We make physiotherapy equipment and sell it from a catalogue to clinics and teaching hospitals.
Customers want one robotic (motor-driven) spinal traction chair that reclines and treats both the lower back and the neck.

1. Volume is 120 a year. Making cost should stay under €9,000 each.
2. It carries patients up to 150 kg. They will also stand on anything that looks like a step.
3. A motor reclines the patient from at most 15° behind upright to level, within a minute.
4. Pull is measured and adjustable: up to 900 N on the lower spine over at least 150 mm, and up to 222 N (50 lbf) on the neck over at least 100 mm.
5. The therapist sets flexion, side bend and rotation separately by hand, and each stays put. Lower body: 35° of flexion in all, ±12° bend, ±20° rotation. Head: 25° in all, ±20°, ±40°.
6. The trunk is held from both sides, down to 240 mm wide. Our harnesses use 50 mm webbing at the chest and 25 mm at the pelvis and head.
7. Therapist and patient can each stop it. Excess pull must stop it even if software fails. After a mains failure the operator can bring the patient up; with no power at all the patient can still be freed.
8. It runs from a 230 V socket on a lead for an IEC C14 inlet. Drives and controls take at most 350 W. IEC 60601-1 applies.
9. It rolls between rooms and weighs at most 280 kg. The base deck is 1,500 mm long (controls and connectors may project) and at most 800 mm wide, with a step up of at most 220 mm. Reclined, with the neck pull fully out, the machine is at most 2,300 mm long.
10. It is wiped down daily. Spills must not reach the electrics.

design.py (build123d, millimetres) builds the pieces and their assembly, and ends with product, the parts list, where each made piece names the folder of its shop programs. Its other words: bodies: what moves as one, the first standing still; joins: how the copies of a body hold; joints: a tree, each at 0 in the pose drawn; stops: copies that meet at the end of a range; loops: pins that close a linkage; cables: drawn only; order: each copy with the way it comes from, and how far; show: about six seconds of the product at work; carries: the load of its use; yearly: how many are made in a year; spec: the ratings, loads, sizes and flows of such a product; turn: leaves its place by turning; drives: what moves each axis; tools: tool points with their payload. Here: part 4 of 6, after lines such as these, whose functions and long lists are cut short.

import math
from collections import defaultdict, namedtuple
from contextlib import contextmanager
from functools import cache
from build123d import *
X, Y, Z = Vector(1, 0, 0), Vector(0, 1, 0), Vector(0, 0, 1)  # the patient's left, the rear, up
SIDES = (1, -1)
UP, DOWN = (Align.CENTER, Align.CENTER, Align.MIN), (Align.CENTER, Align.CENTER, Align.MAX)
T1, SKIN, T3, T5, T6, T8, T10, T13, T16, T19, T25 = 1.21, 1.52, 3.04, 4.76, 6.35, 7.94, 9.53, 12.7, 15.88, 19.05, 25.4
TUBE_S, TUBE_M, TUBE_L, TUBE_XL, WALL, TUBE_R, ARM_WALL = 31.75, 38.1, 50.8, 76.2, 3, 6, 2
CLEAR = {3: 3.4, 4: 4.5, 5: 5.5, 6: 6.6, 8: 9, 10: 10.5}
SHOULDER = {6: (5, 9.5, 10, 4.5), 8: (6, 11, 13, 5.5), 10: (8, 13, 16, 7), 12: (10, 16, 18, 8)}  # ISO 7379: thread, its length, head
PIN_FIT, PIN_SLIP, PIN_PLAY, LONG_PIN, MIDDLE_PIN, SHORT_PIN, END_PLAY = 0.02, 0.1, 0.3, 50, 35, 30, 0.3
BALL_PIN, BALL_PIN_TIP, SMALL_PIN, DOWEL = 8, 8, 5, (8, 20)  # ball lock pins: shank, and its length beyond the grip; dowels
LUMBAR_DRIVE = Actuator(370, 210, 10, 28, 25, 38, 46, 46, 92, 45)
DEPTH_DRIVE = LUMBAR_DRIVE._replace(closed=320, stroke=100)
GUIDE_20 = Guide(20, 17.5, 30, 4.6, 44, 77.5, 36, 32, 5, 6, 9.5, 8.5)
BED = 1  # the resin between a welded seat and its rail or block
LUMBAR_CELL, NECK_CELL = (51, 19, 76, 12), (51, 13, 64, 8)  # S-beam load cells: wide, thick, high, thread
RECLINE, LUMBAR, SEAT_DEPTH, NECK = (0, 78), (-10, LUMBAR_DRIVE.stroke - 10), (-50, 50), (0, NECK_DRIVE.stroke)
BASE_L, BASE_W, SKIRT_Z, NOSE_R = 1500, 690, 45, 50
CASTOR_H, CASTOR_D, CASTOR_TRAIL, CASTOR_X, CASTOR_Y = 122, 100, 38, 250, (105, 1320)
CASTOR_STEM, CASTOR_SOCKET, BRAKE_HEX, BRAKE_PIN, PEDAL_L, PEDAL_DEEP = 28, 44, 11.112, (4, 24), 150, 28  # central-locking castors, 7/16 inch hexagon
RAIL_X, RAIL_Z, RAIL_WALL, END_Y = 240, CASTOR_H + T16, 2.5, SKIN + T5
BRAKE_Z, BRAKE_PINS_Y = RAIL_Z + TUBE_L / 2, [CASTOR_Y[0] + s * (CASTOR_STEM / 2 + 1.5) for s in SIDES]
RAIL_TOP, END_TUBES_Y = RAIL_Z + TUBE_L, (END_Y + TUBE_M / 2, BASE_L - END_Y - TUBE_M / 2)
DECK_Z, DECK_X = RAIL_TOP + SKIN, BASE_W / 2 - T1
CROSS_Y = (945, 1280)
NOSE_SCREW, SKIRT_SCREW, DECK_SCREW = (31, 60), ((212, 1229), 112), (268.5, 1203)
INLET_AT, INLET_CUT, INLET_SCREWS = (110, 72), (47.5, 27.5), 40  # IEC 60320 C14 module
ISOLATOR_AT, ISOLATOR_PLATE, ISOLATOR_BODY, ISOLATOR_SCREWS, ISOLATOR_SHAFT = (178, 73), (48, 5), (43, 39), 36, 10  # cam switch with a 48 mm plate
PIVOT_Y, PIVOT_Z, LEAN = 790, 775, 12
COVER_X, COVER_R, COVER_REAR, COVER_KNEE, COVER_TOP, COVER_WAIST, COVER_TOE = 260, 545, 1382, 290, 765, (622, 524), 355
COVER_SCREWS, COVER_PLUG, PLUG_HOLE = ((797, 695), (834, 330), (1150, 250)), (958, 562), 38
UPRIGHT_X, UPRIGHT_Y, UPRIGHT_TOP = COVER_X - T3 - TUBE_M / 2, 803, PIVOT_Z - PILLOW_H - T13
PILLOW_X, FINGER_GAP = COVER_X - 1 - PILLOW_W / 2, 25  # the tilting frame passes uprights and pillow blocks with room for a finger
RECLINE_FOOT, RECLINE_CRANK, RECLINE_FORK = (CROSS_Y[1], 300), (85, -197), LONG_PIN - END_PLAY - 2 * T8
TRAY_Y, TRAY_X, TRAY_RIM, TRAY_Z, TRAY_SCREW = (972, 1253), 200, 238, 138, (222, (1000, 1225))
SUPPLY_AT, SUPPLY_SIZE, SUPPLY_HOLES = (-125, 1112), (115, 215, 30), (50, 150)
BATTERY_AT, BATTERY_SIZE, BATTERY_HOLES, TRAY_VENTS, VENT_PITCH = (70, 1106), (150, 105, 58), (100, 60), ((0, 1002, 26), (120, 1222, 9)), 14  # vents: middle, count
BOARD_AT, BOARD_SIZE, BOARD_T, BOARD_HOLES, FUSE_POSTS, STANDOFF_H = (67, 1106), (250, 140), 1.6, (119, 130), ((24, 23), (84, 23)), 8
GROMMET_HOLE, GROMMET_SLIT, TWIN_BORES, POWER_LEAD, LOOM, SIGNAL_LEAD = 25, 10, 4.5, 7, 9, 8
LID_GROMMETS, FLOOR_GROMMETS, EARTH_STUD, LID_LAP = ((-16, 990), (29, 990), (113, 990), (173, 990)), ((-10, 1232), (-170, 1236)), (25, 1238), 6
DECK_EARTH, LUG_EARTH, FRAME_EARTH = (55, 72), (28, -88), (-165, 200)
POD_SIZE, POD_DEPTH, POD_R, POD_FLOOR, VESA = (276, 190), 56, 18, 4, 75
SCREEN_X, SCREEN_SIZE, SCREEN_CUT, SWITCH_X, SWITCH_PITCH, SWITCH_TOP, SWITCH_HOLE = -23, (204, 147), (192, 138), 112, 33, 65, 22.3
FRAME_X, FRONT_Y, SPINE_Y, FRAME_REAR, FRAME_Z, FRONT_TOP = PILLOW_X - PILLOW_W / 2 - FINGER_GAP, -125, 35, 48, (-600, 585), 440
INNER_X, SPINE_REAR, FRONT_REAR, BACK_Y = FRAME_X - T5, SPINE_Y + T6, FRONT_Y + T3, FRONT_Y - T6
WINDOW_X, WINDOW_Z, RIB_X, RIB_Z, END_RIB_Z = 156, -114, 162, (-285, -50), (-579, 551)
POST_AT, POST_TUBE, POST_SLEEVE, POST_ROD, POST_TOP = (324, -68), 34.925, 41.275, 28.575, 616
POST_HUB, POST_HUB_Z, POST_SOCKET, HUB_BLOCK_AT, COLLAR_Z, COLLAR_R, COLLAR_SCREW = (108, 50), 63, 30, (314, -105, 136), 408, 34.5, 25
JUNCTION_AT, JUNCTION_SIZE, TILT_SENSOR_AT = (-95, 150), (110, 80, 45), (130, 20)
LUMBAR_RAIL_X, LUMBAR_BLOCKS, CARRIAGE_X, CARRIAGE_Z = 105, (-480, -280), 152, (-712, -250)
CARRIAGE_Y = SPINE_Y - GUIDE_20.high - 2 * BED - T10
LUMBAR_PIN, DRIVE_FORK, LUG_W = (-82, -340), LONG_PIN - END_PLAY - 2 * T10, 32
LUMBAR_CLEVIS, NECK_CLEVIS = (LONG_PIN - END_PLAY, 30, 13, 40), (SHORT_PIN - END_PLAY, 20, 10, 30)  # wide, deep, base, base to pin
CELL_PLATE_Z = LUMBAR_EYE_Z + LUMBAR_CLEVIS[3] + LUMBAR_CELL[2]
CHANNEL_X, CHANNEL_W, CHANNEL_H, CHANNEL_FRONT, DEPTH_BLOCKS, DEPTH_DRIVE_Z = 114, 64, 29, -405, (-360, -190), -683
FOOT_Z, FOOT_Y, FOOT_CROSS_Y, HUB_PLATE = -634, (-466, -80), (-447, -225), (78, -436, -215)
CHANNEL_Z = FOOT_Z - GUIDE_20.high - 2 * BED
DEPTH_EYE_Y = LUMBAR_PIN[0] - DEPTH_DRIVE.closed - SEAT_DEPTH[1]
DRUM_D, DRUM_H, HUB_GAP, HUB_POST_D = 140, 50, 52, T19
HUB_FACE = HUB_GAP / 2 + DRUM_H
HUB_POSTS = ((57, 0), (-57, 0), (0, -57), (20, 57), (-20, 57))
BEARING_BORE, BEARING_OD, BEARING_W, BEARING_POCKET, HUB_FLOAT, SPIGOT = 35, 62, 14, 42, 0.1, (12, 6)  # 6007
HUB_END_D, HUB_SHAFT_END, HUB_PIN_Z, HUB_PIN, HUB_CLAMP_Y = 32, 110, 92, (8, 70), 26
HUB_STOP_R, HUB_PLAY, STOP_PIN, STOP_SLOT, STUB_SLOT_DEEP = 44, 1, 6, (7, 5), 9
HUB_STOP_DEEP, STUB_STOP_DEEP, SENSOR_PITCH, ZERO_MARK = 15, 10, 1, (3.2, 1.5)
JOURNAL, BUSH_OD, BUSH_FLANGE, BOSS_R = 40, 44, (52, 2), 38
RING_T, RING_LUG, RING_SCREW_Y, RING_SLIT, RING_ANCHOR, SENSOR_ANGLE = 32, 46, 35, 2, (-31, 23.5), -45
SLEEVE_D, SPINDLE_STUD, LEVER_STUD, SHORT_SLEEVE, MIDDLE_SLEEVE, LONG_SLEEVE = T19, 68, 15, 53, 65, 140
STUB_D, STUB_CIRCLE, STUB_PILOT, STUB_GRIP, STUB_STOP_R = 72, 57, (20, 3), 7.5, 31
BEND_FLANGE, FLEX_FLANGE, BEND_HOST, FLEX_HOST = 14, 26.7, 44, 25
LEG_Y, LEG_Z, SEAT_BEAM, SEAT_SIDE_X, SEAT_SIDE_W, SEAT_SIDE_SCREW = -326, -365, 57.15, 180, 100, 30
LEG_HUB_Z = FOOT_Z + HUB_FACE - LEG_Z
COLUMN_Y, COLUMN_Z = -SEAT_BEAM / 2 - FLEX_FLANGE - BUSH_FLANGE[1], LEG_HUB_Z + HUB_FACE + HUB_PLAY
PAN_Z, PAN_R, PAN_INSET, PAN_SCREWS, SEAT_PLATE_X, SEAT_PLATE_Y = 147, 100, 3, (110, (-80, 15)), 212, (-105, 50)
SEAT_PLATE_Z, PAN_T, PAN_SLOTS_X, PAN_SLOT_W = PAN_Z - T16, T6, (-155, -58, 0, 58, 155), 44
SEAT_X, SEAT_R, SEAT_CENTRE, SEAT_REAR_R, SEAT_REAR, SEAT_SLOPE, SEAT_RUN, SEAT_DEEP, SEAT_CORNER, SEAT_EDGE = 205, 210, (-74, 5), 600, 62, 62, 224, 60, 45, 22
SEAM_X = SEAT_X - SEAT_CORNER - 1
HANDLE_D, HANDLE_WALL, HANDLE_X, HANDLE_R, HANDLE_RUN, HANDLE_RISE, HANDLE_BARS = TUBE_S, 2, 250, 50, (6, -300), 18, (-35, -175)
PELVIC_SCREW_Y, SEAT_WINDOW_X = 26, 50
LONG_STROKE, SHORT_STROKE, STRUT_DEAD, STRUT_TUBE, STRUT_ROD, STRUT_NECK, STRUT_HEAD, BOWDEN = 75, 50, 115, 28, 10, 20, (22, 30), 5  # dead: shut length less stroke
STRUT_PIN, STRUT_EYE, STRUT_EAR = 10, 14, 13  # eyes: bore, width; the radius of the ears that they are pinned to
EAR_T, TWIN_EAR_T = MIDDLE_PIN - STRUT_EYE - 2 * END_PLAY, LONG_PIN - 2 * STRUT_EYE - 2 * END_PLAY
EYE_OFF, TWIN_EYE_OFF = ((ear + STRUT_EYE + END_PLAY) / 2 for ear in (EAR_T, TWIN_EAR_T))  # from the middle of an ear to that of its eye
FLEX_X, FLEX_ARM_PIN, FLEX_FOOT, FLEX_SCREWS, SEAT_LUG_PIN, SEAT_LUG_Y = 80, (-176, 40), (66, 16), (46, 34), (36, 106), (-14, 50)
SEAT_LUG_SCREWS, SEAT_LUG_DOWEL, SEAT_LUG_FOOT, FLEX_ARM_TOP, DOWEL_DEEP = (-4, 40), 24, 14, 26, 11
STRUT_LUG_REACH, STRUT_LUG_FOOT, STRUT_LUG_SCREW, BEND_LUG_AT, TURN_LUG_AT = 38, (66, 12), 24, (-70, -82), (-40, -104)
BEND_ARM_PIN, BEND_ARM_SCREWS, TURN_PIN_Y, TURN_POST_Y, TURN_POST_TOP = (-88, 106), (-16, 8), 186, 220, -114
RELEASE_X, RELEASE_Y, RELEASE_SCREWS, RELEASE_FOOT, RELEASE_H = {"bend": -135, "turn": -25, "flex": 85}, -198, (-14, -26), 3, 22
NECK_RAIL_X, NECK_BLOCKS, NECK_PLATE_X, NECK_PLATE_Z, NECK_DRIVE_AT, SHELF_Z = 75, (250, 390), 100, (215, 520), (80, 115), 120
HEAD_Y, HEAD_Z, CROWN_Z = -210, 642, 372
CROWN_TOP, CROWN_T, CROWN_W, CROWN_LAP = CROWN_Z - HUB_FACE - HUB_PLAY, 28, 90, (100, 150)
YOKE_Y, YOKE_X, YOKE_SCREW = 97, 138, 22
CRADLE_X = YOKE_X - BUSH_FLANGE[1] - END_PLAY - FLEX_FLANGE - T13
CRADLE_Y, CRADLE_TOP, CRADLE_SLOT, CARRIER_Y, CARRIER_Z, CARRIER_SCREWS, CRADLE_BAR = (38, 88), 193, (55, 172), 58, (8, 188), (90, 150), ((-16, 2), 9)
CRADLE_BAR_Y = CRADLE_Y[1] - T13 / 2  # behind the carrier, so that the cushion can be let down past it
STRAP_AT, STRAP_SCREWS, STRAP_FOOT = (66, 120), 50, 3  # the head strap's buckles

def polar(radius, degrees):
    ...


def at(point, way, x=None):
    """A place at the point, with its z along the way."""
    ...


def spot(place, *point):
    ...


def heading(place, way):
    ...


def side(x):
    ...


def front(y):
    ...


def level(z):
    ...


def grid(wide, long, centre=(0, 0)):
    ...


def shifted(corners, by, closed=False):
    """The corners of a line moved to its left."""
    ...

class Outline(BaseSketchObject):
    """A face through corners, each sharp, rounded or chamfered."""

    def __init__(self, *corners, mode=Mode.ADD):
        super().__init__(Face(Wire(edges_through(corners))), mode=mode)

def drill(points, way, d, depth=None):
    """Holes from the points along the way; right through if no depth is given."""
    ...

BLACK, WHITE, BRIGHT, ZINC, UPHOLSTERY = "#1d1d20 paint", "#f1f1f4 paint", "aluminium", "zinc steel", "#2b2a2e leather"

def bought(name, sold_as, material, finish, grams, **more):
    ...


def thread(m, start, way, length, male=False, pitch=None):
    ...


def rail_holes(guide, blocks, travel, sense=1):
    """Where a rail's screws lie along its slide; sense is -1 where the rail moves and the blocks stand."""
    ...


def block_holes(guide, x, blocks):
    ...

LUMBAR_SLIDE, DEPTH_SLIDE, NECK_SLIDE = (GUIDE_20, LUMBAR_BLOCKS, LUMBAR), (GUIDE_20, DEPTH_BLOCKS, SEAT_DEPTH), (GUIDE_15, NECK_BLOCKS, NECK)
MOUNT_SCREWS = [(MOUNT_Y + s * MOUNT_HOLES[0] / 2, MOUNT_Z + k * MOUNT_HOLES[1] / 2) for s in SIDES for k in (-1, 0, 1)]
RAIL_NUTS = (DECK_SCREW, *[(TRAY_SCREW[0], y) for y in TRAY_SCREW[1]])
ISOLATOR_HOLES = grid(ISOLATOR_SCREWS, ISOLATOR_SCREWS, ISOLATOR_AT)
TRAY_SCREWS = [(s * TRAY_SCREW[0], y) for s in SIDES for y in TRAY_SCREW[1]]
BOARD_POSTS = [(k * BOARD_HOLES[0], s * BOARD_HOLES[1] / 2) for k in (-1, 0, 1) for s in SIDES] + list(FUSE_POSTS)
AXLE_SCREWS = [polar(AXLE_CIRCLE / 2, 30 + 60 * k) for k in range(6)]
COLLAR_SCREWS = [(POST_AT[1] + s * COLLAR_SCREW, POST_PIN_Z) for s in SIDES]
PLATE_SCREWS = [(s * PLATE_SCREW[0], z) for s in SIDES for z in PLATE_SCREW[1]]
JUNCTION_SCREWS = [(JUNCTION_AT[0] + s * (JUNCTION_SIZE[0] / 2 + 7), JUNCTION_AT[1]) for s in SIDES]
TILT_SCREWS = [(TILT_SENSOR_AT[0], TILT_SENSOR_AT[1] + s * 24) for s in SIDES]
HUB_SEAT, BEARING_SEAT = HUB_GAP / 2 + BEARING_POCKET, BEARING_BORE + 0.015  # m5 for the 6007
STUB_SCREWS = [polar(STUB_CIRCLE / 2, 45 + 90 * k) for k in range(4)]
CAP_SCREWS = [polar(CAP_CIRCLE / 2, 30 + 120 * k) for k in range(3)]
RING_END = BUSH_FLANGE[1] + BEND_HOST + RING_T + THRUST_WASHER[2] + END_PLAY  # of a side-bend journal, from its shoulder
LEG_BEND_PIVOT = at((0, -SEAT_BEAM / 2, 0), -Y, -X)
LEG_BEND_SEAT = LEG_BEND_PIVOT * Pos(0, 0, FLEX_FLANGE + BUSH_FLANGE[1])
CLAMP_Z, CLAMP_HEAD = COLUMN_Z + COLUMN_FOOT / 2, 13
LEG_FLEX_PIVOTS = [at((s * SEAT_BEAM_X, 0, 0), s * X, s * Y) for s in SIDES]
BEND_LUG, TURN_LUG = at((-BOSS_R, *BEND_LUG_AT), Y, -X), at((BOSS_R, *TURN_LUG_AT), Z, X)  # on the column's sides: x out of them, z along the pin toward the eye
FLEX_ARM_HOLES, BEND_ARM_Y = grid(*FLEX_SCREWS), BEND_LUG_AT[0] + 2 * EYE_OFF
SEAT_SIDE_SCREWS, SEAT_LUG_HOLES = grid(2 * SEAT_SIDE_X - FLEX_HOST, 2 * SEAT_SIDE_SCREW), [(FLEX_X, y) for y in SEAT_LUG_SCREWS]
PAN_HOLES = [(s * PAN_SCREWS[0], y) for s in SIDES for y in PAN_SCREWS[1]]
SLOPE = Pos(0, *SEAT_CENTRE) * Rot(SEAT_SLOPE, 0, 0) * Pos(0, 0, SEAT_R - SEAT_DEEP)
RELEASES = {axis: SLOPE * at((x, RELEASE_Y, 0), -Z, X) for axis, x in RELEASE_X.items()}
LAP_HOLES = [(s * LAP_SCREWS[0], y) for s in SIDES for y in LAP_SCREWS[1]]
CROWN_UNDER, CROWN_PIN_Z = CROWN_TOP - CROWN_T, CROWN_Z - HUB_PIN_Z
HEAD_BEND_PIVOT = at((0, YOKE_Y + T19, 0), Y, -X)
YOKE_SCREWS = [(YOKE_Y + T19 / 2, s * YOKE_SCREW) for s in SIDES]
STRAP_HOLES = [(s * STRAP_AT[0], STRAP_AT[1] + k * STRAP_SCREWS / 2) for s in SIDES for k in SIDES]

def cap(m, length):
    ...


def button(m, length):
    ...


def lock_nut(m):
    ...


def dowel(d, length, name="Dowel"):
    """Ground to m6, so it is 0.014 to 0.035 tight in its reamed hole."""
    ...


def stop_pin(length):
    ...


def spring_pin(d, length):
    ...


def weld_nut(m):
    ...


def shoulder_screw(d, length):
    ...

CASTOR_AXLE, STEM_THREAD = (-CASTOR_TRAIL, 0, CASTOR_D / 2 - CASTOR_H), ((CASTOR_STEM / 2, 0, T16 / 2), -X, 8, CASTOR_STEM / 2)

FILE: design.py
@bought("Battery pack", "24 V 1.2 Ah sealed lead-acid back-up pack with charger, 22 V out when the mains fails, 10 A fuse and ten-minute cut-off", "ABS", "#2a2a2d plastic", 1450, threads=[thread(4, (x, y, 0), -Z, 8) for x, y in grid(*BATTERY_HOLES)])
def make_battery_pack():
    with BuildPart() as pack:
        with BuildSketch():
            RectangleRounded(*BATTERY_SIZE[:2], 6)
        extrude(amount=-BATTERY_SIZE[2])
        drill([(x, y, 0) for x, y in grid(*BATTERY_HOLES)], -Z, 4, 8)
    return pack.part


@bought("Mains inlet", "IEC C14 inlet 250 V 10 A with two T6.3 A fuses, medical filter and insulating boot", "PA66", "black plastic", 95)
def make_mains_inlet():
    with BuildPart() as inlet:
        with BuildSketch():
            RectangleRounded(58, 49, 5)
        extrude(amount=3)
        Box(INLET_CUT[0] - 0.4, INLET_CUT[1] - 0.4, 60, align=DOWN)
        with BuildSketch(level(3)):
            Outline((-21, -12), (-2, -12, -4), (-2, 12, -4), (-21, 12))
        extrude(amount=-16, mode=Mode.SUBTRACT)
        with Locations((14, 0, 3)):
            Box(11, 22, 1, align=UP)  # fuse drawer
        drill([(0, s * INLET_SCREWS / 2, 0) for s in SIDES], Z, CLEAR[3])
    return inlet.part


ISOLATOR = "rotary cam switch 16 A 400 V, 2 positions 0-1, 3-pole, plate 48 x 48, with terminal cover"


@bought("Main switch plate", ISOLATOR, "ABS", "black plastic", 17)
def make_main_switch_plate():
    wide, thick = ISOLATOR_PLATE
    with BuildPart() as plate:  # with its knob and shaft
        with BuildSketch():
            RectangleRounded(wide, wide, 3)
        extrude(amount=thick)
        Cylinder(14.5, thick + 5, align=UP)
        Cylinder(4, SKIN, align=DOWN)
        with BuildSketch():
            SlotOverall(34, 9, rotation=90)
        extrude(amount=thick + 20)
        drill([(x, y, 0) for x, y in grid(ISOLATOR_SCREWS, ISOLATOR_SCREWS)], Z, CLEAR[4])
    return plate.part


@bought("Main switch", ISOLATOR, "PA6", "black plastic", 80, threads=[thread(4, (x, y, 0), -Z, 12) for x, y in grid(ISOLATOR_SCREWS, ISOLATOR_SCREWS)])
def make_main_switch():
    wide, deep = ISOLATOR_BODY
    with BuildPart() as body:
        Box(wide, wide, deep, align=DOWN)
        drill([(x, y, 0) for x, y in grid(ISOLATOR_SCREWS, ISOLATOR_SCREWS)], -Z, 4, 12)
    return body.part


def grommet(panel, lead, bores=(0,)):
    """Slit on one side to go over its cable, which it grips; the slit is left out"""
    r = GROMMET_HOLE / 2
    with BuildPart() as ring:
        with BuildSketch(Plane.XZ):
            Outline((0, -2), (r + 3, -2, 1), (r + 3, 0), (r, 0), (r, panel), (r + 3, panel), (r + 3, panel + 2, 1), (0, panel + 2))
        revolve(axis=Axis.Z)
        drill([(x, 0, 0) for x in bores], Z, lead)
    return ring.part


RUBBER = ("rubber", "black rubber")


@bought("Lead grommet", "split strain-relief grommet for a 25 mm hole, 1.5 mm panel, 7 mm cable", *RUBBER, 4, flexible=True)
def make_lead_grommet():
    return grommet(SKIN, POWER_LEAD)


@bought("Loom grommet", "split strain-relief grommet for a 25 mm hole, 1.5 mm panel, 9 mm cable", *RUBBER, 4, flexible=True)
def make_loom_grommet():
    return grommet(SKIN, LOOM)


@bought("Twin grommet", "split strain-relief grommet for a 25 mm hole, 1.5 mm panel, two 8 mm cables", *RUBBER, 4, flexible=True)
def make_twin_grommet():
    return grommet(SKIN, SIGNAL_LEAD, (-TWIN_BORES, TWIN_BORES))


@bought("Cover grommet", "split strain-relief grommet for a 25 mm hole, 6 mm panel, 8 mm cable", *RUBBER, 6, flexible=True)
def make_cover_grommet():
    return grommet(2 * T3, SIGNAL_LEAD)


@bought("Frame grommet", "split strain-relief grommet for a 25 mm hole, 5 mm panel, 4 mm cable", *RUBBER, 6, flexible=True)
def make_frame_grommet():
    return grommet(T5, 4)


@bought("Pod grommet", "split strain-relief grommet for a 25 mm hole, 3 mm panel, 8 mm cable", *RUBBER, 5, flexible=True)
def make_pod_grommet():
    return grommet(T3, SIGNAL_LEAD)


@bought("Arm tie", "nylon tie 200 x 4.8, black", "PA66", "black plastic", 1, flexible=True)
def make_arm_tie():
    r = TUBE_S / 2
    loop = ((r, -r, 4), (r, r, 4), (-r, r, 4), (-r - SIGNAL_LEAD - 0.7, 0, 4), (-r, -r, 4))
    with BuildPart() as tie:  # holds the pod's cable to the back of the arm
        with BuildSketch(Plane.YZ):
            Outline(*shifted(loop, -1, True))
            Outline(*loop, mode=Mode.SUBTRACT)
        extrude(amount=2.4, both=True)
    return tie.part


def plug(head, hole, depth, ribs, square=False):
    """A head on a skirt, with ribs that stand out at those depths."""
    with BuildPart() as body:
        for size, z, reach, mode in ((head, 0, 2, Mode.ADD), (hole, 0, -depth, Mode.ADD), *[(hole + 1.2, -z, -1.5, Mode.ADD) for z in ribs], (hole - 5, 0, -depth, Mode.SUBTRACT)):
            with BuildSketch(level(z)):
                RectangleRounded(size, size, size / 2 - (TUBE_M / 2 - TUBE_R)) if square else Circle(size / 2)
            extrude(amount=reach, mode=mode)
    return body.part


@bought("Hole plug", "rubber blanking grommet for a 38 mm hole, flat head 45", *RUBBER, 8, flexible=True)
def make_hole_plug():
    return plug(45, PLUG_HOLE, 9, [T3])


@bought("Handle plug", "ribbed rubber end plug for tube dia. 31.75 x 2", *RUBBER, 5, flexible=True)
def make_handle_plug():
    return plug(HANDLE_D, HANDLE_D - 2 * HANDLE_WALL, 12, (4, 8))


@bought("Square plug", "ribbed rubber end plug for tube 38.1 x 38.1 x 3", *RUBBER, 8, flexible=True)
def make_square_plug():
    return plug(TUBE_M, TUBE_M - 2 * WALL, 12, (4, 8), True)


SCREEN = "7 inch touch panel 24 V 0.3 A, RS-485, cut-out 192 x 138, with clamp frame"
SCREEN_DEEP, SCREEN_SCREW = 32, 80


@bought("Touch panel", SCREEN, "ABS", "#2d2c30 plastic", 480, threads=[thread(4, (s * SCREEN_SCREW, 0, -SCREEN_DEEP), Z, 8) for s in SIDES])
def make_touch_panel():
    with BuildPart() as case:
        with BuildSketch():
            RectangleRounded(*SCREEN_SIZE, 6)
        extrude(amount=6)
        chamfer(case.edges().group_by(Axis.Z)[-1], 2)
        with BuildSketch():
            RectangleRounded(SCREEN_CUT[0] - 1, SCREEN_CUT[1] - 1, 4)
        extrude(amount=-SCREEN_DEEP)
        drill([(s * SCREEN_SCREW, 0, -SCREEN_DEEP) for s in SIDES], Z, 4, 8)
        with Locations((0, 4, 6)):
            Box(156, 96, 2, align=DOWN, mode=Mode.SUBTRACT)
    return case.part


@bought("Touch glass", SCREEN, "glass", "#59647a plastic", 40)
def make_touch_glass():
    with BuildPart() as glass:
        with Locations((0, 4, 4)):
            Box(156, 96, 1, align=UP)
    return glass.part


@bought("Panel clamp", SCREEN, "steel", ZINC, 60)
def make_panel_clamp():
    with BuildPart() as frame:
        with BuildSketch(level(-POD_FLOOR)):
            RectangleRounded(SCREEN_CUT[0] + 10, SCREEN_CUT[1] + 10, 6)
        extrude(amount=-6)
        with Locations((0, 0, -POD_FLOOR)):  # the strap over the back of the case
            Box(SCREEN_CUT[0] + 4, 30, SCREEN_DEEP + 2 - POD_FLOOR, align=DOWN)
        with BuildSketch():
            RectangleRounded(*SCREEN_CUT, 4)
        extrude(amount=-SCREEN_DEEP, mode=Mode.SUBTRACT)
        drill([(s * SCREEN_SCREW, 0, 0) for s in SIDES], Z, CLEAR[4])
    return frame.part


STOP_UNIT, SELECTOR_UNIT = "compact emergency stop button for a 22 mm hole, yellow collar, twist release, 2 NC", "compact selector switch for a 22 mm hole, 3 positions, spring return, 2 NO"
BARREL, BARREL_NUT = [thread(22, (0, 0, -1), -Z, 13, True, 1.5)], [thread(22, (0, 0, 0), -Z, 11, False, 1.5)]


def bezel(d, high):
    with BuildPart() as body:
        with BuildSketch(Plane.XZ):
            Outline((0, -14), (11, -14), (11, 0), (d / 2, 0), (d / 2, high, -1), (0, high))
        revolve(axis=Axis.Z)
    return body.part


def contacts():
    with BuildPart() as block:
        Cylinder(14.5, 38, align=DOWN)
        Cylinder(11, 11, align=DOWN, mode=Mode.SUBTRACT)
    return block.part


@bought("Stop collar", STOP_UNIT, "PA6", "#f2c21a plastic", 14, threads=BARREL)
def make_stop_collar():
    return bezel(36, 4)


@bought("Stop head", STOP_UNIT, "PA6", "#e2341d plastic", 9)
def make_stop_head():
    with BuildPart() as head:
        with BuildSketch(Plane.XZ):
            Outline((0, 4), (9, 4), (9, 16), (14.5, 17), (14.5, 28, 5), (0, 29))
        revolve(axis=Axis.Z)
    return head.part


@bought("Stop contacts", STOP_UNIT, "PA6", "grey plastic", 32, threads=BARREL_NUT)
def make_stop_contacts():
    return contacts()


@bought("Selector bezel", SELECTOR_UNIT, "zinc", "chrome", 22, threads=BARREL)
def make_selector_bezel():
    return bezel(29, 7)


@bought("Selector knob", SELECTOR_UNIT, "PA6", "black plastic", 5)
def make_selector_knob():
    with BuildPart() as knob:
        with BuildSketch(level(7)):
            Circle(12)
        extrude(amount=4)
        with BuildSketch(level(7)):
            SlotOverall(25, 7, rotation=90)
        extrude(amount=16)
    return knob.part


@bought("Selector contacts", SELECTOR_UNIT, "PA6", "grey plastic", 32, threads=BARREL_NUT)
def make_selector_contacts():
    return contacts()


@bought("Belt buckle", "push-button belt buckle for 50 mm webbing, M8 fixing", "steel and ABS", "black plastic", 160, threads=[thread(8, (0, 0, 0), -Y, 16)])
def make_belt_buckle():
    with BuildPart() as buckle:
        with BuildSketch(Plane.YZ):
            Outline((0, -44), (0, 12), (-22, 12, 10), (-38, -28, 8), (-32, -44, 6))
        extrude(amount=25, both=True)
        with BuildSketch(Plane.YZ):  # release button
            Outline((-20, 2), (-27, 5, 2), (-38, -23, 2), (-30, -25))
        extrude(amount=17, both=True)
        with Locations(*[at((0, y, z), X) for y, z in ((-13, -2), (-24, -32))]):  # the rivets of its button and its latch
            Cylinder(3.5, 52)
        with Locations((0, -10, -44)):  # mouth for the tongue
            Box(42, 4, 30, mode=Mode.SUBTRACT)
        drill([(0, 0, 0)], -Y, 8, 16)
    return buckle.part


@bought("Belt ratchet", "retractable ratchet tensioner for 50 mm webbing, bolt-on", "steel", "black paint", 480)
def make_belt_ratchet():
    with BuildPart() as ratchet:
        with BuildSketch(Plane.YZ):
            Outline((0, -45), (20, -45, 6), (30, 40), (44, 58, 12), (44, 88, 14), (-6, 88, 16), (-6, 44, 2), (0, 43))
        extrude(amount=24, both=True)
        with Locations((0, 54, 0)):
            Box(41, 100, 200, mode=Mode.SUBTRACT)
        with Locations(at((0, 19, 68), X)):  # spool with its wheels and axle
            Cylinder(17, 44)
            Cylinder(8, 66)
        with BuildSketch(Plane.YZ):  # handle
            Outline((24, 71), (86, 79, 5), (86, 95, 5), (20, 89))
        extrude(amount=22, both=True)
        drill([(0, 0, 0)], Y, CLEAR[8], 4)
    return ratchet.part


@bought("Pelvic ratchet", "ratchet tensioner for 25 mm webbing, side fixing", "steel", "#2a2a2d paint", 310)
def make_pelvic_ratchet():
    with BuildPart() as ratchet:
        with BuildSketch(Plane.YZ):
            Outline((-24, -22, 20), (36, -22, 6), (52, -88, 6), (78, -84, 6), (62, 28, 10), (-24, 28, 22))
        extrude(amount=13, both=True)
        with BuildSketch(Plane.YZ):
            Outline((47, -18, 3), (58, -74, 3), (70, -72, 3), (60, -14, 3))
        extrude(amount=13, both=True, mode=Mode.SUBTRACT)
        drill([(0, 0, 0)], X, CLEAR[8])
    return ratchet.part


@bought("Strap buckle", "quick-release cam buckle for 25 mm webbing, on a plate with two holes 50 apart, 1 kN", "zinc alloy", "black paint", 70)
def make_strap_buckle():
    with BuildPart() as buckle:
        with BuildSketch():
            RectangleRounded(30, STRAP_SCREWS + 14, 5)
        extrude(amount=STRAP_FOOT)
        with BuildSketch(Plane.XZ):
            Outline((-15, 0), (15, 0), (15, 14, 5), (-15, 9, 3))
        extrude(amount=17, both=True)
        with Locations((0, 0, STRAP_FOOT)):  # way for the webbing
            Box(30, 26, 2.5, align=UP, mode=Mode.SUBTRACT)
        drill([(0, s * STRAP_SCREWS / 2, 0) for s in SIDES], Z, CLEAR[5])
    return buckle.part


STALK = "patient stop switch, 1 NC, on a 12 mm gooseneck, M10 stud"
STALK_WAY = ((0, -18, 0), (50, -88, 18), (75, -132, 66), (86, -160, 150), (70, -168, 241), (57, -170, 310))
GRIP = at(STALK_WAY[-1], Vector(-10, 0, 60))


@bought("Gooseneck", STALK, "steel", "black rubber", 260, threads=[thread(10, (0, 0, 0), Y, 18, True)])
def make_gooseneck():
    with BuildPart() as stalk:
        with BuildLine():
            Spline(*STALK_WAY, tangents=(-Y, heading(GRIP, Z)))
        with BuildSketch(front(STALK_WAY[0][1])):
            Circle(6)
        sweep()
        with Locations(at((0, 0, 0), Y)):
            Cylinder(9, 20, align=DOWN)
            Cylinder(5, 18, align=UP)
        with Locations(GRIP * Pos(0, 0, -2)):
            Cylinder(13, 30, align=UP)
        with Locations(GRIP * Pos(0, 0, 10)):  # the seam of its ferrule
            Torus(13, 0.8, mode=Mode.SUBTRACT)
    return stalk.part


@bought("Switch grip", STALK, "ABS", "#f0cf2a plastic", 40)
def make_switch_grip():
    with BuildPart() as grip:
        with Locations((0, 0, 28)):
            Cone(14, 19, 16, align=UP)
        with Locations((0, 0, 57)):
            Sphere(24)
        with Locations(at((0, -15, 57), -Y)):
            Cylinder(24, 20, align=UP, mode=Mode.SUBTRACT)
    return grip.part


@bought("Switch button", STALK, "ABS", "black plastic", 8)
def make_switch_button():
    with BuildPart() as knob:
        with Locations(at((0, -15, 57), -Y)):
            Cylinder(17, 11, align=UP)
        fillet(knob.edges().sort_by(Axis.Y)[0], 9)
    return knob.part


@bought("Junction box", "junction box 110 x 80 x 45 with 16 keyed sockets, 24 V 10 A", "ABS", "#2a2a2d plastic", 210)
def make_junction_box():
    with BuildPart() as box:
        with BuildSketch():
            RectangleRounded(*JUNCTION_SIZE[:2], 6)
        extrude(amount=JUNCTION_SIZE[2])
        Box(JUNCTION_SIZE[0] + 26, 20, 3, align=UP)
        drill([(x - JUNCTION_AT[0], 0, 0) for x, _ in JUNCTION_SCREWS], Z, CLEAR[4])
    return box.part


@bought("Inclinometer", "inclinometer 5 V, sine output 2.5 V +/- 2 V a g, ratiometric", "aluminium", "black", 70)
def make_inclinometer():
    with BuildPart() as box:
        Box(36, 36, 18, align=UP)
        Box(20, 58, 3, align=UP)
        drill([(0, z - TILT_SENSOR_AT[1], 0) for _, z in TILT_SCREWS], Z, CLEAR[4])
    return box.part


# ---- Assembly: each call places copies on the link in hand and adds their step to the order

PLACES, BODIES, JOINS, STEPS = defaultdict(list), defaultdict(list), [], [[]]
HERE = Location()
FRAME = Pos(0, PIVOT_Y, PIVOT_Z) * Rot(-LEAN, 0, 0)
LEGS, HEAD = FRAME * Pos(0, LEG_Y, LEG_Z), FRAME * Pos(0, HEAD_Y, HEAD_Z)
in_hand = {}


def link(body, frame=None):
    in_hand.update(body=body, frame=frame or in_hand["frame"])


def copy_of(name, place, body=None):
    PLACES[name].append(in_hand["frame"] * (place if isinstance(place, Location) else Pos(*place)))
    copy = f"{name}-{len(PLACES[name])}"
    BODIES[body or in_hand["body"]].append(copy)
    return copy


def listed(vector):
    return [round(v, 6) for v in vector]


def put(copies, way, travel=None, then=None):
    """The copies come from that way; then: a further move that takes them out into the open."""
    out, travel = heading(in_hand["frame"], way.normalized()), travel or 100
    STEPS[-1].append({"put": copies, **({"path": [listed(out * travel), listed(heading(in_hand["frame"], then))]} if then else {"from": listed(out), "travel": travel})})
    return copies


def join(kind, copy, *others):
    JOINS.extend([copy, other, kind] for other in others)


def fit(name, place, way, travel=None, body=None, **joins):
    copy = put([copy_of(name, place, body)], way, travel)[0]
    for kind, others in joins.items():
        join(kind, copy, *([others] if isinstance(others, str) else others))
    return copy


def pour(name, place, seat):
    copy = copy_of(name, place)
    STEPS[-1].append({"put": [copy], "in_place": "poured"})
    join("glue", copy, seat)


def screws(name, points, way, body=None, clear=15, then=None):
    """Screws whose heads bear at the points and whose shanks run along the way."""
    length = int(name.rsplit("x", 1)[1]) if name[-1].isdigit() else 25
    return put([copy_of(name, at(point, -way), body) for point in points], -way, length + clear, then)


def washers(name, points, way):
    return put([copy_of(name, at(point, way)) for point in points], way)


@contextmanager
def group(name, way, travel=150):
    """What is built aside, and then brought in from that way."""
    frame = in_hand["frame"]
    STEPS.append([])
    yield
    steps = STEPS.pop()
    STEPS[-1] += [{"group": name, "steps": steps}, {"put": ["@" + name], "from": listed(heading(frame, way)), "travel": travel}]


def pin(d, length, middle, way, body=None, then=None):
    """A shoulder screw and its nut through a fork."""
    head, (m, tail, *_) = Vector(middle) - way * (length - END_PLAY) / 2, SHOULDER[d]
    screws(shoulder_screw(d, length), [head], way, body, tail + 10, then)
    put([copy_of(lock_nut(m), at(head + way * length, way), body)], way, tail + 1 if then else None, then)


def weld_nuts(m, points, way, host):
    """Nuts that stand out from the host along the way."""
    for copy in put([copy_of(weld_nut(m), at(point, way)) for point in points], way, 30):
        join("weld", copy, host)


def plugs(tube, x, y, z, away):
    """Shuts both ends of a square tube that lies across."""
    for s in SIDES:
        join("press", *put([copy_of("Square plug", at((s * x, y, z), s * X, Y))], s * X, 14, away * 100), tube)


def chassis():
    link("base", HERE)
    rails = [fit(name, (s * RAIL_X, BASE_L / 2, RAIL_Z + TUBE_L / 2), Z) for s, name in zip(SIDES, ("Left rail", "Right rail"))]
    crosses = [fit("Cross tube", (0, y, RAIL_Z + TUBE_L / 2), Z, weld=rails) for y in CROSS_Y]
    ends = [fit("End tube", (0, y, RAIL_Z - TUBE_M / 2), -Z, weld=rails) for y in END_TUBES_Y]
    fit("Nose strap", HERE, -Y, weld=ends[0])
    for place, rail in zip(CASTORS, 2 * rails):
        fit("Castor pad", place, -Z, weld=rail)
    for s, rail in zip(SIDES, rails):
        for y in SKIRT_SCREW[0]:
            fit("Skirt tab", at((0, y, 0), Z, s * X), -Z, weld=rail)
        post = fit("Upright", (s * UPRIGHT_X, UPRIGHT_Y, RAIL_TOP), Z, weld=rail)
        fit("Bearing pad", (s * PILLOW_X, PIVOT_Y, UPRIGHT_TOP), Z, weld=post)
        with group(f"gusset {s}", s * X):
            gusset = fit("Upright gusset", (s * (COVER_X - T3 / 2), 0, 0), s * X, weld=(rail, post))
            if s < 0:
                weld_nuts(6, [(T3 - COVER_X, y, z) for y, z in MOUNT_SCREWS], X, gusset)
        fit("Front cheek", (s * (COVER_X - SKIN / 2), 0, 0), s * X, weld=(rail, gusset))
        fit("Base lug", (s * (RECLINE_FORK + T8) / 2, *RECLINE_FOOT), Z, weld=crosses[1])
    for s, rail in zip(SIDES, rails):
        for x, y in RAIL_NUTS:
            fit("Rivet nut", (s * x, y, RAIL_TOP), Z, crimp=rail)
    screws(button(5, 8), [CHASSIS_EARTH], X)
    for tube, y in zip(ends, END_TUBES_Y):
        plugs(tube, RAIL_X + TUBE_XL / 2, y, RAIL_Z - TUBE_M / 2, -Z)
    for k, place in enumerate(CASTORS, 1):
        put([copy_of("Castor stem", place), copy_of("Castor fork", place, f"fork {k}"), copy_of("Castor wheel", place * at(CASTOR_AXLE, Y), f"wheel {k}")], -Z)
        screws(cap(8, 20), [spot(place, CASTOR_SOCKET / 2, 0, T16 / 2)], heading(place, -X))


CASTORS = [at((s * CASTOR_X, y, CASTOR_H), Z, s * end * X) for y, end in zip(CASTOR_Y, SIDES) for s in SIDES]
BOARD_Z, CHASSIS_EARTH = TRAY_Z + STANDOFF_H + 2, Vector(-RECLINE_FORK / 2 - T8, RECLINE_FOOT[0] + LUG_EARTH[0], RECLINE_FOOT[1] + LUG_EARTH[1])


def electrics():
    with group("tray", Z):
        tray = fit("Tray", HERE, Z)
        for x, y in BOARD_POSTS:
            fit("Standoff", (BOARD_AT[0] + x, BOARD_AT[1] + y, TRAY_Z), -Z, press=tray)
        for x, y in FLOOR_GROMMETS:
            fit("Lead grommet", (x, y, TRAY_Z), Z)
        fit("Battery pack", (*BATTERY_AT, TRAY_Z), -Z)
        screws(button(4, 8), [(x, y, TRAY_Z + SKIN) for x, y in grid(*BATTERY_HOLES, BATTERY_AT)], -Z)
        fit("Power supply", (*SUPPLY_AT, TRAY_Z + SKIN), Z)
        screws(button(4, 6), [(x, y, TRAY_Z) for x, y in grid(*SUPPLY_HOLES, SUPPLY_AT)], Z)
        fit("Control board", (*BOARD_AT, BOARD_Z), Z)
        screws(button(3, 6), [(BOARD_AT[0] + x, BOARD_AT[1] + y, BOARD_Z + BOARD_T) for x, y in BOARD_POSTS], -Z)
        screws(button(4, 10), [(*EARTH_STUD, TRAY_Z + SKIN)], -Z)  # protective earth
        fit(lock_nut(4), at((*EARTH_STUD, TRAY_Z), -Z), -Z)
    with group("lid", Z):
        lid = fit("Tray lid", (0, 0, DECK_Z), Z)
        for name, (x, y) in zip(("Twin grommet", "Loom grommet", "Loom grommet", "Lead grommet"), LID_GROMMETS):
            fit(name, (x, y, DECK_Z), Z, snap=lid)
    screws(button(5, 14), [(x, y, DECK_Z + SKIN) for x, y in TRAY_SCREWS], -Z)


def deck():
    for s, hand in zip(SIDES, ("Left", "Right")):
        with group(f"{hand} deck", s * X):
            half = fit(f"{hand} deck", HERE, Z)
            fit("Skirt", (s * (DECK_X + T1 / 2), 0, 0), s * X, weld=half)
            fit(f"{hand} tread", HERE, Z, glue=half)
            if s > 0:  # the earth stud beside the inlet
                screws(button(4, 10), [(DECK_EARTH[0], BASE_L, DECK_EARTH[1])], -Y)
                washers(lock_nut(4), [(DECK_EARTH[0], BASE_L - SKIN, DECK_EARTH[1])], -Y)
        screws(button(5, 8), [(s * BASE_W / 2, y, SKIRT_SCREW[1]) for y in SKIRT_SCREW[0]], -s * X)
        screws(button(5, 8), [(s * NOSE_SCREW[0], 0, NOSE_SCREW[1])], Y)
        rod = fit("Brake rod", (s * CASTOR_X, 0, BRAKE_Z), Y, BASE_L)
        for y in BRAKE_PINS_Y:
            fit(spring_pin(*BRAKE_PIN), at((s * CASTOR_X, y, BRAKE_Z), X), -s * X, press=rod)
        fit("Brake pedal", (s * CASTOR_X, BASE_L + 1, BRAKE_Z), Y, press=rod)
    fit("Mains inlet", at((INLET_AT[0], BASE_L, INLET_AT[1]), Y, X), Y)
    screws(button(3, 10), [(INLET_AT[0], BASE_L + 3, INLET_AT[1] + s * INLET_SCREWS / 2) for s in SIDES], -Y)
    washers(lock_nut(3), [(INLET_AT[0], BASE_L - SKIN, INLET_AT[1] + s * INLET_SCREWS / 2) for s in SIDES], -Y)
    face = at((ISOLATOR_AT[0], BASE_L, ISOLATOR_AT[1]), Y, X)
    fit("Main switch", face * Pos(0, 0, -SKIN), -Y, 50)
    fit("Main switch plate", face, Y)
    screws(button(4, 14), [(x, BASE_L + ISOLATOR_PLATE[1], z) for x, z in ISOLATOR_HOLES], -Y)


def rail(name, slide, place, seat, sense=1, then=None, screw=16, rail_then=None):
    """A rail with its bed and screws; the place has its x along the slide and its z off the seat."""
    g, holes = slide[0], rail_holes(*slide, sense)
    middle = place * Pos(sum(holes) / len(holes), 0, 0)
    pour(f"{name} bed", middle, seat)
    put([copy_of(name, middle * Pos(0, 0, BED))], heading(place, Z), then=rail_then)
    screws(cap(g.screw, screw), [spot(place, along, 0, BED + g.rail_h - g.sunk) for along in holes], heading(place, -Z), then=then)


def guide_blocks(g, places, seat):
    """Blocks with their beds; the places are on the rail's seat."""
    for place in places:
        pour(f"Block bed {g.rail}", place * Pos(0, 0, BED + g.high), seat)
    put([copy_of(f"Guide block {g.rail}", place * Pos(0, 0, BED)) for place in places], heading(places[0], -Z))

def back_frame():
    link("back", FRAME)
    spine = fit("Spine plate", HERE, Y)
    cheeks = [fit("Side plate", (s * (FRAME_X - T5 / 2), 0, 0), s * X, weld=spine) for s in SIDES]
    cell_plate = fit("Cell plate", (0, 0, CELL_PLATE_Z), -Y, weld=spine)
    with group("front plate", -Y):
        face = fit("Front plate", HERE, -Y, weld=(*cheeks, cell_plate))
        weld_nuts(8, [(x, FRONT_REAR, z) for x, z in PLATE_SCREWS], Y, face)
    ribs = [fit("Frame rib", (0, SPINE_REAR + TUBE_M / 2, z), Y, weld=spine) for z in RIB_Z]
    for s in SIDES:
        fit("Crank lug", (s * (RECLINE_FORK + T8) / 2, 0, 0), Y, weld=(spine, *ribs))
    ends = [((0, SPINE_REAR + TUBE_M / 2, END_RIB_Z[0]), Y), ((0, SPINE_Y - TUBE_M / 2, END_RIB_Z[1]), Z)]  # under the far ends of the rails
    end_ribs = [fit("Frame rib", point, way, weld=spine) for point, way in ends]
    fit("Neck shelf", (*NECK_DRIVE_AT, SHELF_Z), Y, weld=spine)
    beam = fit("Shoulder beam", HERE, -Y, weld=cheeks)
    for s in SIDES:
        fit("Post sleeve", (s * POST_AT[0], POST_AT[1], COLLAR_Z + T25 + 1), Z, weld=beam)
    fit("Rear guard", (0, 0, FRAME_Z[1]), Y, weld=cheeks)
    for rib, z in zip(ribs, RIB_Z):
        plugs(rib, RIB_X, SPINE_REAR + TUBE_M / 2, z, Y)
    for rib, ((_, y, z), way) in zip(end_ribs, ends):
        plugs(rib, RIB_X, y, z, way)
    screws(button(5, 8), [(FRAME_EARTH[0], SPINE_REAR, FRAME_EARTH[1])], -Y)
    for s in SIDES:
        fit("Stub axle", at((s * FRAME_X, 0, 0), s * X, s * Y), s * X)
        screws(cap(8, 16), [(s * INNER_X, y, z) for y, z in AXLE_SCREWS], s * X, then=-Z * 750)
        fit("Collar arm", at((s * POST_AT[0], POST_AT[1], COLLAR_Z + T25 / 2), s * Z, s * X), s * X)
        screws(cap(8, 20), [(s * INNER_X, y, z) for y, z in COLLAR_SCREWS], s * X, then=-Z * 1150)
        rail("Lumbar rail", LUMBAR_SLIDE, at((s * LUMBAR_RAIL_X, SPINE_Y, 0), -Y, Z), spine, then=-Z * 650, rail_then=-Z * 650)
        rail("Neck rail", NECK_SLIDE, at((s * NECK_RAIL_X, SPINE_REAR, 0), Y, Z), spine, then=Z * 450)
    fit("Junction box", at((JUNCTION_AT[0], SPINE_REAR, JUNCTION_AT[1]), Y, X), Y)
    fit("Inclinometer", at((TILT_SENSOR_AT[0], SPINE_REAR, TILT_SENSOR_AT[1]), Y, X), Y)
    screws(button(4, 10), [(x, SPINE_REAR + 3, z) for x, z in JUNCTION_SCREWS + TILT_SCREWS], -Y)
    with group("lumbar cell", -Z, 900):
        fit("Lumbar load cell", (0, LUMBAR_PIN[0], CELL_PLATE_Z - LUMBAR_CELL[2]), Z)
        fit("Lumbar clevis", at((0, LUMBAR_PIN[0], CELL_PLATE_Z - LUMBAR_CELL[2]), -Z, X), -Z)
        screws(cap(12, 25), [(0, LUMBAR_PIN[0], CELL_PLATE_Z - LUMBAR_CELL[2] - LUMBAR_CLEVIS[2])], Z)
    screws(cap(12, 25), [(0, LUMBAR_PIN[0], CELL_PLATE_Z + T10)], -Z)
    with group("neck cell", Y):
        fit("Neck load cell", (*NECK_DRIVE_AT, SHELF_Z), Z)
        fit("Neck clevis", (*NECK_DRIVE_AT, SHELF_Z + NECK_CELL[2]), Z)
        screws(cap(8, 20), [(*NECK_DRIVE_AT, SHELF_Z + NECK_CELL[2] + NECK_CLEVIS[2])], -Z)
    screws(cap(8, 20), [(*NECK_DRIVE_AT, SHELF_Z - T10)], Z)


def actuator(name, place, out, housing, rod, twist=0):
    return [copy_of(f"{name} actuator", place, housing), copy_of(f"{name} rod", place * Pos(0, 0, out) * Rot(0, 0, twist), rod)]


def lock(seat, hand):
    """The ring on its host's face, with its screw and zero sensor; gives the ring's place."""
    place, out = seat if hand > 0 else seat * Pos(0, 0, RING_T) * Rot(0, 180, 0), heading(seat, Z)
    fit("Lock ring", place, out)
    screws(cap(8, 45), [spot(seat, hand * RING_ANCHOR[0], RING_ANCHOR[1], RING_T)], -out)
    screws("Zero sensor", [spot(place, *polar(BOSS_R, SENSOR_ANGLE), RING_T / 2)], heading(place, -Vector(*polar(1, SENSOR_ANGLE))))
    return place


def lever(ring, spindle, sleeve, toward):
    way = heading(ring, X)
    screw = fit(spindle, at(spot(ring, BOSS_R, RING_SCREW_Y, RING_T / 2), way), way)
    fit("Lock lever", at(spot(ring, BOSS_R + sleeve, RING_SCREW_Y, RING_T / 2), way, toward), way, 2 * LEVER_STUD, glue=screw)  # bonded, so that it takes the spindle back out with it


def hub(place, host, turner, posts, turn=0):
    """Shaft, bearings, drums, lock and posts; gives the ring's place and the shaft. Only the inner rings are pressed."""
    out = heading(place, Z)
    link(host)
    shaft = fit("Hub shaft", place * Rot(0, 0, turn), out, body=turner)

    def bearing(s):
        seat = place * Pos(0, 0, s * (HUB_SEAT - BEARING_W / 2))
        join("press", put([copy_of("Bearing outer ring", seat), copy_of("Bearing inner ring", seat, turner)], s * out)[1], shaft)

    bearing(1)
    fit("Output drum", place, out)
    ring = lock(place * Pos(0, 0, HUB_GAP / 2) * Rot(0, 180, 0), 1)
    bearing(-1)
    put([copy_of("Hub post", place * Pos(x, y, -HUB_GAP / 2)) for x, y in posts], -out)
    fit("End drum", place * Rot(0, 180, 0), -out)
    return ring, shaft


def stub_on(name, place, body, length=20):
    """A stub with its screws and stop pins."""
    out, flange = heading(place, Z), BEND_FLANGE if name == "Bend stub" else FLEX_FLANGE
    copy = fit(name, place, out, body=body)
    screws(cap(6, length), [spot(place, x, y, STUB_GRIP) for x, y in STUB_SCREWS], -out, body)
    for s in SIDES if name != "Free stub" else ():
        fit(stop_pin(20), place * Pos(0, s * STUB_STOP_R, flange - STUB_STOP_DEEP), out, body=body, press=copy)


def end_cap(seat, body):
    """Thrust washer and cap on a side-bend journal; the seat is the host's face toward the stub."""
    end, out = RING_END - BUSH_FLANGE[1], heading(seat, Z)
    fit("Thrust washer", seat * Pos(0, 0, BEND_HOST + RING_T), out)
    fit("End cap", seat * Pos(0, 0, end), out, body=body)
    screws(button(6, 20), [spot(seat, x, y, end + T6) for x, y in CAP_SCREWS], -out, body)


def pad(name, size, place):
    out = heading(place, Z)
    board = fit(f"{name} board", place, out)
    put([copy_of("Wood insert", place * at((u, v, 0), -Z)) for u, v in size.inserts], -out)
    fit(f"{name} foam", place, out, glue=board)
    cover = fit(f"{name} cover", place, out, glue=board)  # stapled as well as glued
    fit(f"{name} welt", place, out, sew=cover)


LEG_HUB, CROWN_HUB = at((0, 0, LEG_HUB_Z), Z, Y), at((0, 0, CROWN_Z), -Z, -X)
# A strut: its size and stroke, the link and place of its tube's eye and of its rod's, and the way that its release cable leaves, along the pins
Strut = namedtuple("Strut", "size stroke on foot to head out")
TURN_EYE, BEND_EYE = (spot(place, STRUT_LUG_REACH, 0, EYE_OFF) for place in (TURN_LUG, BEND_LUG))
STRUTS = {"turn strut": Strut("Long", LONG_STROKE, "foot", Vector(CHANNEL_X, TURN_PIN_Y, TURN_EYE.Z), "column", TURN_EYE, -Z),
          "bend strut": Strut("Short", SHORT_STROKE, "column", BEND_EYE, "beam", Vector(BEND_ARM_PIN[0], BEND_EYE.Y, BEND_ARM_PIN[1]), -Y),
          **{f"{name} flex strut": Strut("Long", LONG_STROKE, "beam", Vector(FLEX_X + s * TWIN_EYE_OFF, *FLEX_ARM_PIN), "seat", Vector(FLEX_X + s * TWIN_EYE_OFF, *SEAT_LUG_PIN), s * X) for s, name in zip(SIDES, ("outer", "inner"))}}
STRUT_COPIES = {}


def strut(name, way, travel=None, then=None):
    s = STRUTS[name]
    ends = ((f"{s.size} strut", s.foot, s.head, name), (f"{s.size} strut rod", s.head, s.foot, f"{name} rod"))
    STRUT_COPIES[name] = put([copy_of(piece, at(eye, other - eye, s.out.cross(other - eye)), body) for piece, eye, other, body in ends], way, travel, then)


def strut_pin(eye, to_ear, way, body):
    """Through an eye and the ear beside it."""
    pin(STRUT_PIN, MIDDLE_PIN, eye + to_ear * EAR_T / 2, way, body)


def foot():
    link("foot", FRAME)
    tubes = [fit("Foot tube", (s * CHANNEL_X, 0, FOOT_Z + TUBE_M / 2), Z) for s in SIDES]
    crosses = [fit("Foot cross tube", (0, y, FOOT_Z + TUBE_M / 2), Z, weld=tubes) for y in FOOT_CROSS_Y]
    fit("Hub plate", (0, LEG_Y, FOOT_Z), -Z, weld=crosses)
    for s in SIDES:
        fit("Foot lug", at((s * (DRIVE_FORK + T10) / 2, DEPTH_EYE_Y, DEPTH_DRIVE_Z), X, Z), -Z, weld=crosses[0])
    post = fit("Turn post", (CHANNEL_X, LEG_Y + TURN_POST_Y, FOOT_Z + TUBE_M), Z, weld=tubes[0])
    fit("Turn lug", (CHANNEL_X, LEG_Y + TURN_POST_Y, LEG_Z + TURN_POST_TOP), Z, weld=post)
    for s, tube in zip(SIDES, tubes):
        fit("Nut strip", (s * CHANNEL_X, 0, FOOT_Z + WALL), -Y, FOOT_Y[1] - FOOT_Y[0])
        rail("Depth rail", DEPTH_SLIDE, at((s * CHANNEL_X, 0, FOOT_Z), -Z, Y), tube, -1, screw=20)
        for y, out in zip(FOOT_Y, (-Y, Y)):
            fit("Square plug", at((s * CHANNEL_X, y, FOOT_Z + TUBE_M / 2), out, X), out, press=tube)
    link("foot", LEGS)
    with group("leg hub", Z):
        ring, shaft = hub(LEG_HUB, "foot", "column", HUB_POSTS, -90)
    screws(cap(8, 140), [spot(LEG_HUB, x, y, -HUB_FACE - T10) for x, y in HUB_POSTS], Z)
    lever(ring, "Middle spindle", MIDDLE_SLEEVE, Vector(-1, 0, 0.25))
    return shaft


def leg_gimbal():
    link("column", LEGS)
    column = fit("Leg column", HERE, Z)
    fit(stop_pin(20), (0, -HUB_STOP_R, COLUMN_Z + HUB_STOP_DEEP - 20), -Z, press=column)
    fit("Long bush", LEG_BEND_SEAT, Y, press=column)
    for place in (BEND_LUG, TURN_LUG):
        fit("Strut lug", place, heading(place, X))
        screws(cap(8, 25), [spot(place, STRUT_LUG_FOOT[1], s * STRUT_LUG_SCREW, 0) for s in SIDES], heading(place, -X))
    strut("turn strut", Z)
    strut_pin(TURN_EYE, -Z, -Z, "column")
    with group("seat beam", Y):
        link("beam")
        fit("Seat beam", HERE, Z)
        for name, place in zip(("Seat bend stub", "Lock stub", "Free stub"), (LEG_BEND_PIVOT, *LEG_FLEX_PIVOTS)):
            stub_on(name, place, "beam")
        fit("Flex arm", (FLEX_X, 0, 0), -Y)
        screws(cap(10, 35), [(FLEX_X + x, -SEAT_BEAM / 2 - FLEX_FOOT[1], z) for x, z in FLEX_ARM_HOLES], Y)
        fit("Bend arm", (BEND_ARM_PIN[0], 0, 0), Z)
        screws(cap(8, 65), [(BEND_ARM_PIN[0], y, 8.5 - SEAT_BEAM / 2) for y in BEND_ARM_SCREWS], Z)
    link("column")
    ring = lock(LEG_BEND_SEAT * Pos(0, 0, BEND_HOST), 1)
    end_cap(LEG_BEND_SEAT, "beam")
    strut("bend strut", -X, 150)
    strut_pin(BEND_EYE, -Y, Y, "column")
    strut_pin(STRUTS["bend strut"].head, Y, Y, "beam")
    lever(ring, "Long spindle", LONG_SLEEVE, Vector(0, 1, -0.45))
    return column


def seat_top():
    link("seat", LEGS)
    for s, hand in zip(SIDES, ("Left", "Right")):
        with group(f"seat side {s}", s * X):
            place = at((s * (SEAT_SIDE_X - FLEX_HOST), 0, 0), Z, s * X)
            cheek = fit(f"{hand} seat side", place, Z)
            fit("Short bush", place * at((0, 0, 0), X), -s * X, press=cheek)
            fit(dowel(*DOWEL), place * Pos(FLEX_HOST / 2, 0, SEAT_PLATE_Z - DOWEL_DEEP), Z, press=cheek)
    with group("seat plate", Z):
        block = fit("Seat lug", (FLEX_X, 0, 0), Z)
        fit(dowel(*DOWEL), (FLEX_X, SEAT_LUG_DOWEL, SEAT_PLATE_Z - DOWEL_DEEP), Z, press=block)
        fit("Seat plate", (0, 0, SEAT_PLATE_Z), Z)
        screws(cap(8, 20), [(x, y, SEAT_PLATE_Z + T16 - 8.5) for x, y in SEAT_LUG_HOLES], -Z)
    screws(cap(8, 25), [(x, y, SEAT_PLATE_Z + T16 - 8.5) for x, y in SEAT_SIDE_SCREWS], -Z)
    under = heading(SLOPE, -Z)
    with group("seat pad", Z):
        pan = fit("Seat pan", HERE, Z)
        weld_nuts(8, [(x, y, PAN_Z + PAN_T) for x, y in PAN_HOLES], Z, pan)
        bars = [fit("Handle bar", SLOPE * Pos(0, y, 0), under, weld=pan) for y in HANDLE_BARS]
        handle = fit("Handle", SLOPE * Pos(0, 0, HANDLE_RISE), -under, weld=bars)
        for place in RELEASES.values():
            fit("Release lever", place, under)
            screws(button(5, 8), [spot(place, x, 0, RELEASE_FOOT) for x in RELEASE_SCREWS], -under)
        for s in SIDES:
            fit("Handle plug", SLOPE * at((s * HANDLE_X, HANDLE_RUN[0], HANDLE_RISE), Y), heading(SLOPE, Y), press=handle)
        with group("seat cushion", Z):
            cushion = fit("Seat cushion", HERE, Z, glue=pan)
            cover = fit("Seat cover", HERE, X, 2 * SEAT_X, glue=cushion)
            fit("Left seat boxing", Location(side(SEAM_X)), X, sew=cover)
            fit("Right seat boxing", Location(side(-SEAM_X)) * Rot(180, 0, 0), -X, sew=cover)
            fit("Seat welt", HERE, 2 * Z - Y, sew=cover)
    screws(cap(8, 30), [(x, y, SEAT_PLATE_Z) for x, y in PAN_HOLES], Z, clear=4, then=Y * 300)
    for s in SIDES:
        fit("Pelvic ratchet", (s * (SEAT_PLATE_X + 13), PELVIC_SCREW_Y - 26, SEAT_PLATE_Z + T16 / 2), s * X)
        screws(button(8, 40), [(s * (SEAT_PLATE_X + 26), PELVIC_SCREW_Y - 26, SEAT_PLATE_Z + T16 / 2)], -s * X)
    for name in ("outer flex strut", "inner flex strut"):
        strut(name, STRUTS[name].out, 10, Vector(0, 300, 25))
    for point, body, out in ((FLEX_ARM_PIN, "beam", -Z), (SEAT_LUG_PIN, "seat", Y)):
        pin(STRUT_PIN, LONG_PIN, (FLEX_X, *point), X, body, out * 100)
    lever(lock(at((SEAT_SIDE_X, 0, 0), X, Y), -1), "Short spindle", SHORT_SLEEVE, Vector(0.1, 0, -1))


def leg_carriage():
    link("carriage", FRAME)
    plate = fit("Carriage plate", HERE, Y)
    channels = [fit("Carriage channel", (s * CHANNEL_X, 0, CHANNEL_Z), -Y, weld=plate) for s in SIDES]
    for s, channel in zip(SIDES, channels):
        fit("Carriage gusset", (s * (CHANNEL_X + (CHANNEL_W + T3) / 2), 0, 0), s * X, weld=(plate, channel))
        fit("Drive lug", at((s * (DRIVE_FORK + T10) / 2, *LUMBAR_PIN), X, Y), -Y, weld=plate)
        fit("Drive lug", at((0, LUMBAR_PIN[0], DEPTH_DRIVE_Z + s * (DRIVE_FORK + T10) / 2), Z, Y), -Y, weld=plate)
    for s, channel in zip(SIDES, channels):
        guide_blocks(GUIDE_20, [at((s * LUMBAR_RAIL_X, SPINE_Y, z), -Y, Z) for z in LUMBAR_BLOCKS], plate)
        screws(cap(5, 16), [(x, CARRIAGE_Y, z) for x, z in block_holes(GUIDE_20, s * LUMBAR_RAIL_X, LUMBAR_BLOCKS)], Y)
        guide_blocks(GUIDE_20, [at((s * CHANNEL_X, y, FOOT_Z), -Z, Y) for y in DEPTH_BLOCKS], channel)
        screws(cap(5, 10), [(x, y, CHANNEL_Z - T5) for x, y in block_holes(GUIDE_20, s * CHANNEL_X, DEPTH_BLOCKS)], Z)
    put(actuator("Lumbar", at((0, *LUMBAR_PIN), Z, -Y), LUMBAR[1], "lumbar actuator", "lumbar rod"), -Y)
    pin(LUMBAR_DRIVE.pin, LONG_PIN, (0, *LUMBAR_PIN), X)
    put(actuator("Depth", at((0, LUMBAR_PIN[0], DEPTH_DRIVE_Z), -Y, X), SEAT_DEPTH[1], "carriage", "foot", 90), -Y)
    pin(DEPTH_DRIVE.pin, LONG_PIN, (0, LUMBAR_PIN[0], DEPTH_DRIVE_Z), Z)


def leg_unit():
    leg_carriage()
    with group("foot", -Y):
        shaft = foot()
        with group("leg gimbal", Z):
            column = leg_gimbal()
        fit(spring_pin(*HUB_PIN), at((0, 0, LEG_HUB_Z + HUB_PIN_Z), X), -X, press=(column, shaft))
        screws(cap(8, 35), [(CLAMP_HEAD, HUB_CLAMP_Y, CLAMP_Z)], -X)
        pin(STRUT_PIN, MIDDLE_PIN, (CHANNEL_X, TURN_PIN_Y, TURN_POST_TOP + (MIDDLE_PIN - END_PLAY) / 2), -Z, "foot", X * 100)
        seat_top()
    link("foot", FRAME)
    pin(DEPTH_DRIVE.pin, LONG_PIN, (0, DEPTH_EYE_Y, DEPTH_DRIVE_Z), -X)


def cradle():
    link("cradle", HEAD)
    carrier = fit("Cushion carrier", HERE, Y)
    fit("Head cushion", HERE, -Y, glue=carrier)
    for s in SIDES:
        fit("Strap buckle", at((s * STRAP_AT[0], CARRIER_Y + T16, STRAP_AT[1]), Y, s * X), Y)
    screws(button(5, 12), [(x, CARRIER_Y + T16 + STRAP_FOOT, z) for x, z in STRAP_HOLES], -Y)
    fit("Cradle bar", HERE, Y)
    for s, hand, name in zip(SIDES, ("Left", "Right"), ("Lock stub", "Free stub")):
        fit(f"{hand} cradle side", (s * (CRADLE_X + T13 / 2), 0, 0), s * X)
        screws(button(6, 25), [(s * (CRADLE_X + T13), CARRIER_Y + T16 / 2, z) for z in CARRIER_SCREWS] + [(s * (CRADLE_X + T13), CRADLE_BAR_Y, z) for z in CRADLE_BAR[0]], -s * X)
        stub_on(name, at((s * (CRADLE_X + T13), 0, 0), s * X, -Z), "cradle", 18)


def head_gimbal():
    link("hanger", HEAD)
    hanger = fit("Hanger", HERE, Y)
    arm = fit("Crown arm", HERE, -Y)
    screws(cap(6, 20), [(x, y, CROWN_UNDER + 6.5) for x, y in LAP_HOLES], Z)
    fit(stop_pin(20), (0, HUB_STOP_R, CROWN_TOP - HUB_STOP_DEEP), Z, press=arm)
    seat = HEAD_BEND_PIVOT * Pos(0, 0, BEND_FLANGE + BUSH_FLANGE[1])
    fit("Long bush", seat, -Y, press=hanger)
    with group("yoke", -Y):
        cradle()
        link("yoke")
        fit("Yoke bar", HERE, Y)
        stub_on("Bend stub", HEAD_BEND_PIVOT, "yoke")
        for s in SIDES:
            with group(f"yoke arm {s}", s * X):
                place = at((s * YOKE_X, 0, 0), s * Z, s * X)
                cheek = fit("Yoke arm", place, Z)
                fit("Short bush", place * at((0, 0, 0), X), -s * X, press=cheek)
            screws(cap(8, 35), [(s * (YOKE_X + FLEX_HOST - 8.5), y, z) for y, z in YOKE_SCREWS], -s * X)
        lever(lock(at((YOKE_X + FLEX_HOST, 0, 0), X, -Z), -1), "Short spindle", SHORT_SLEEVE, Vector(-0.55, -0.8, 0))
    link("hanger")
    ring = lock(seat * Pos(0, 0, BEND_HOST), -1)
    end_cap(seat, "yoke")
    lever(ring, "Short spindle", SHORT_SLEEVE, Vector(0, -0.2, 1))
    return arm
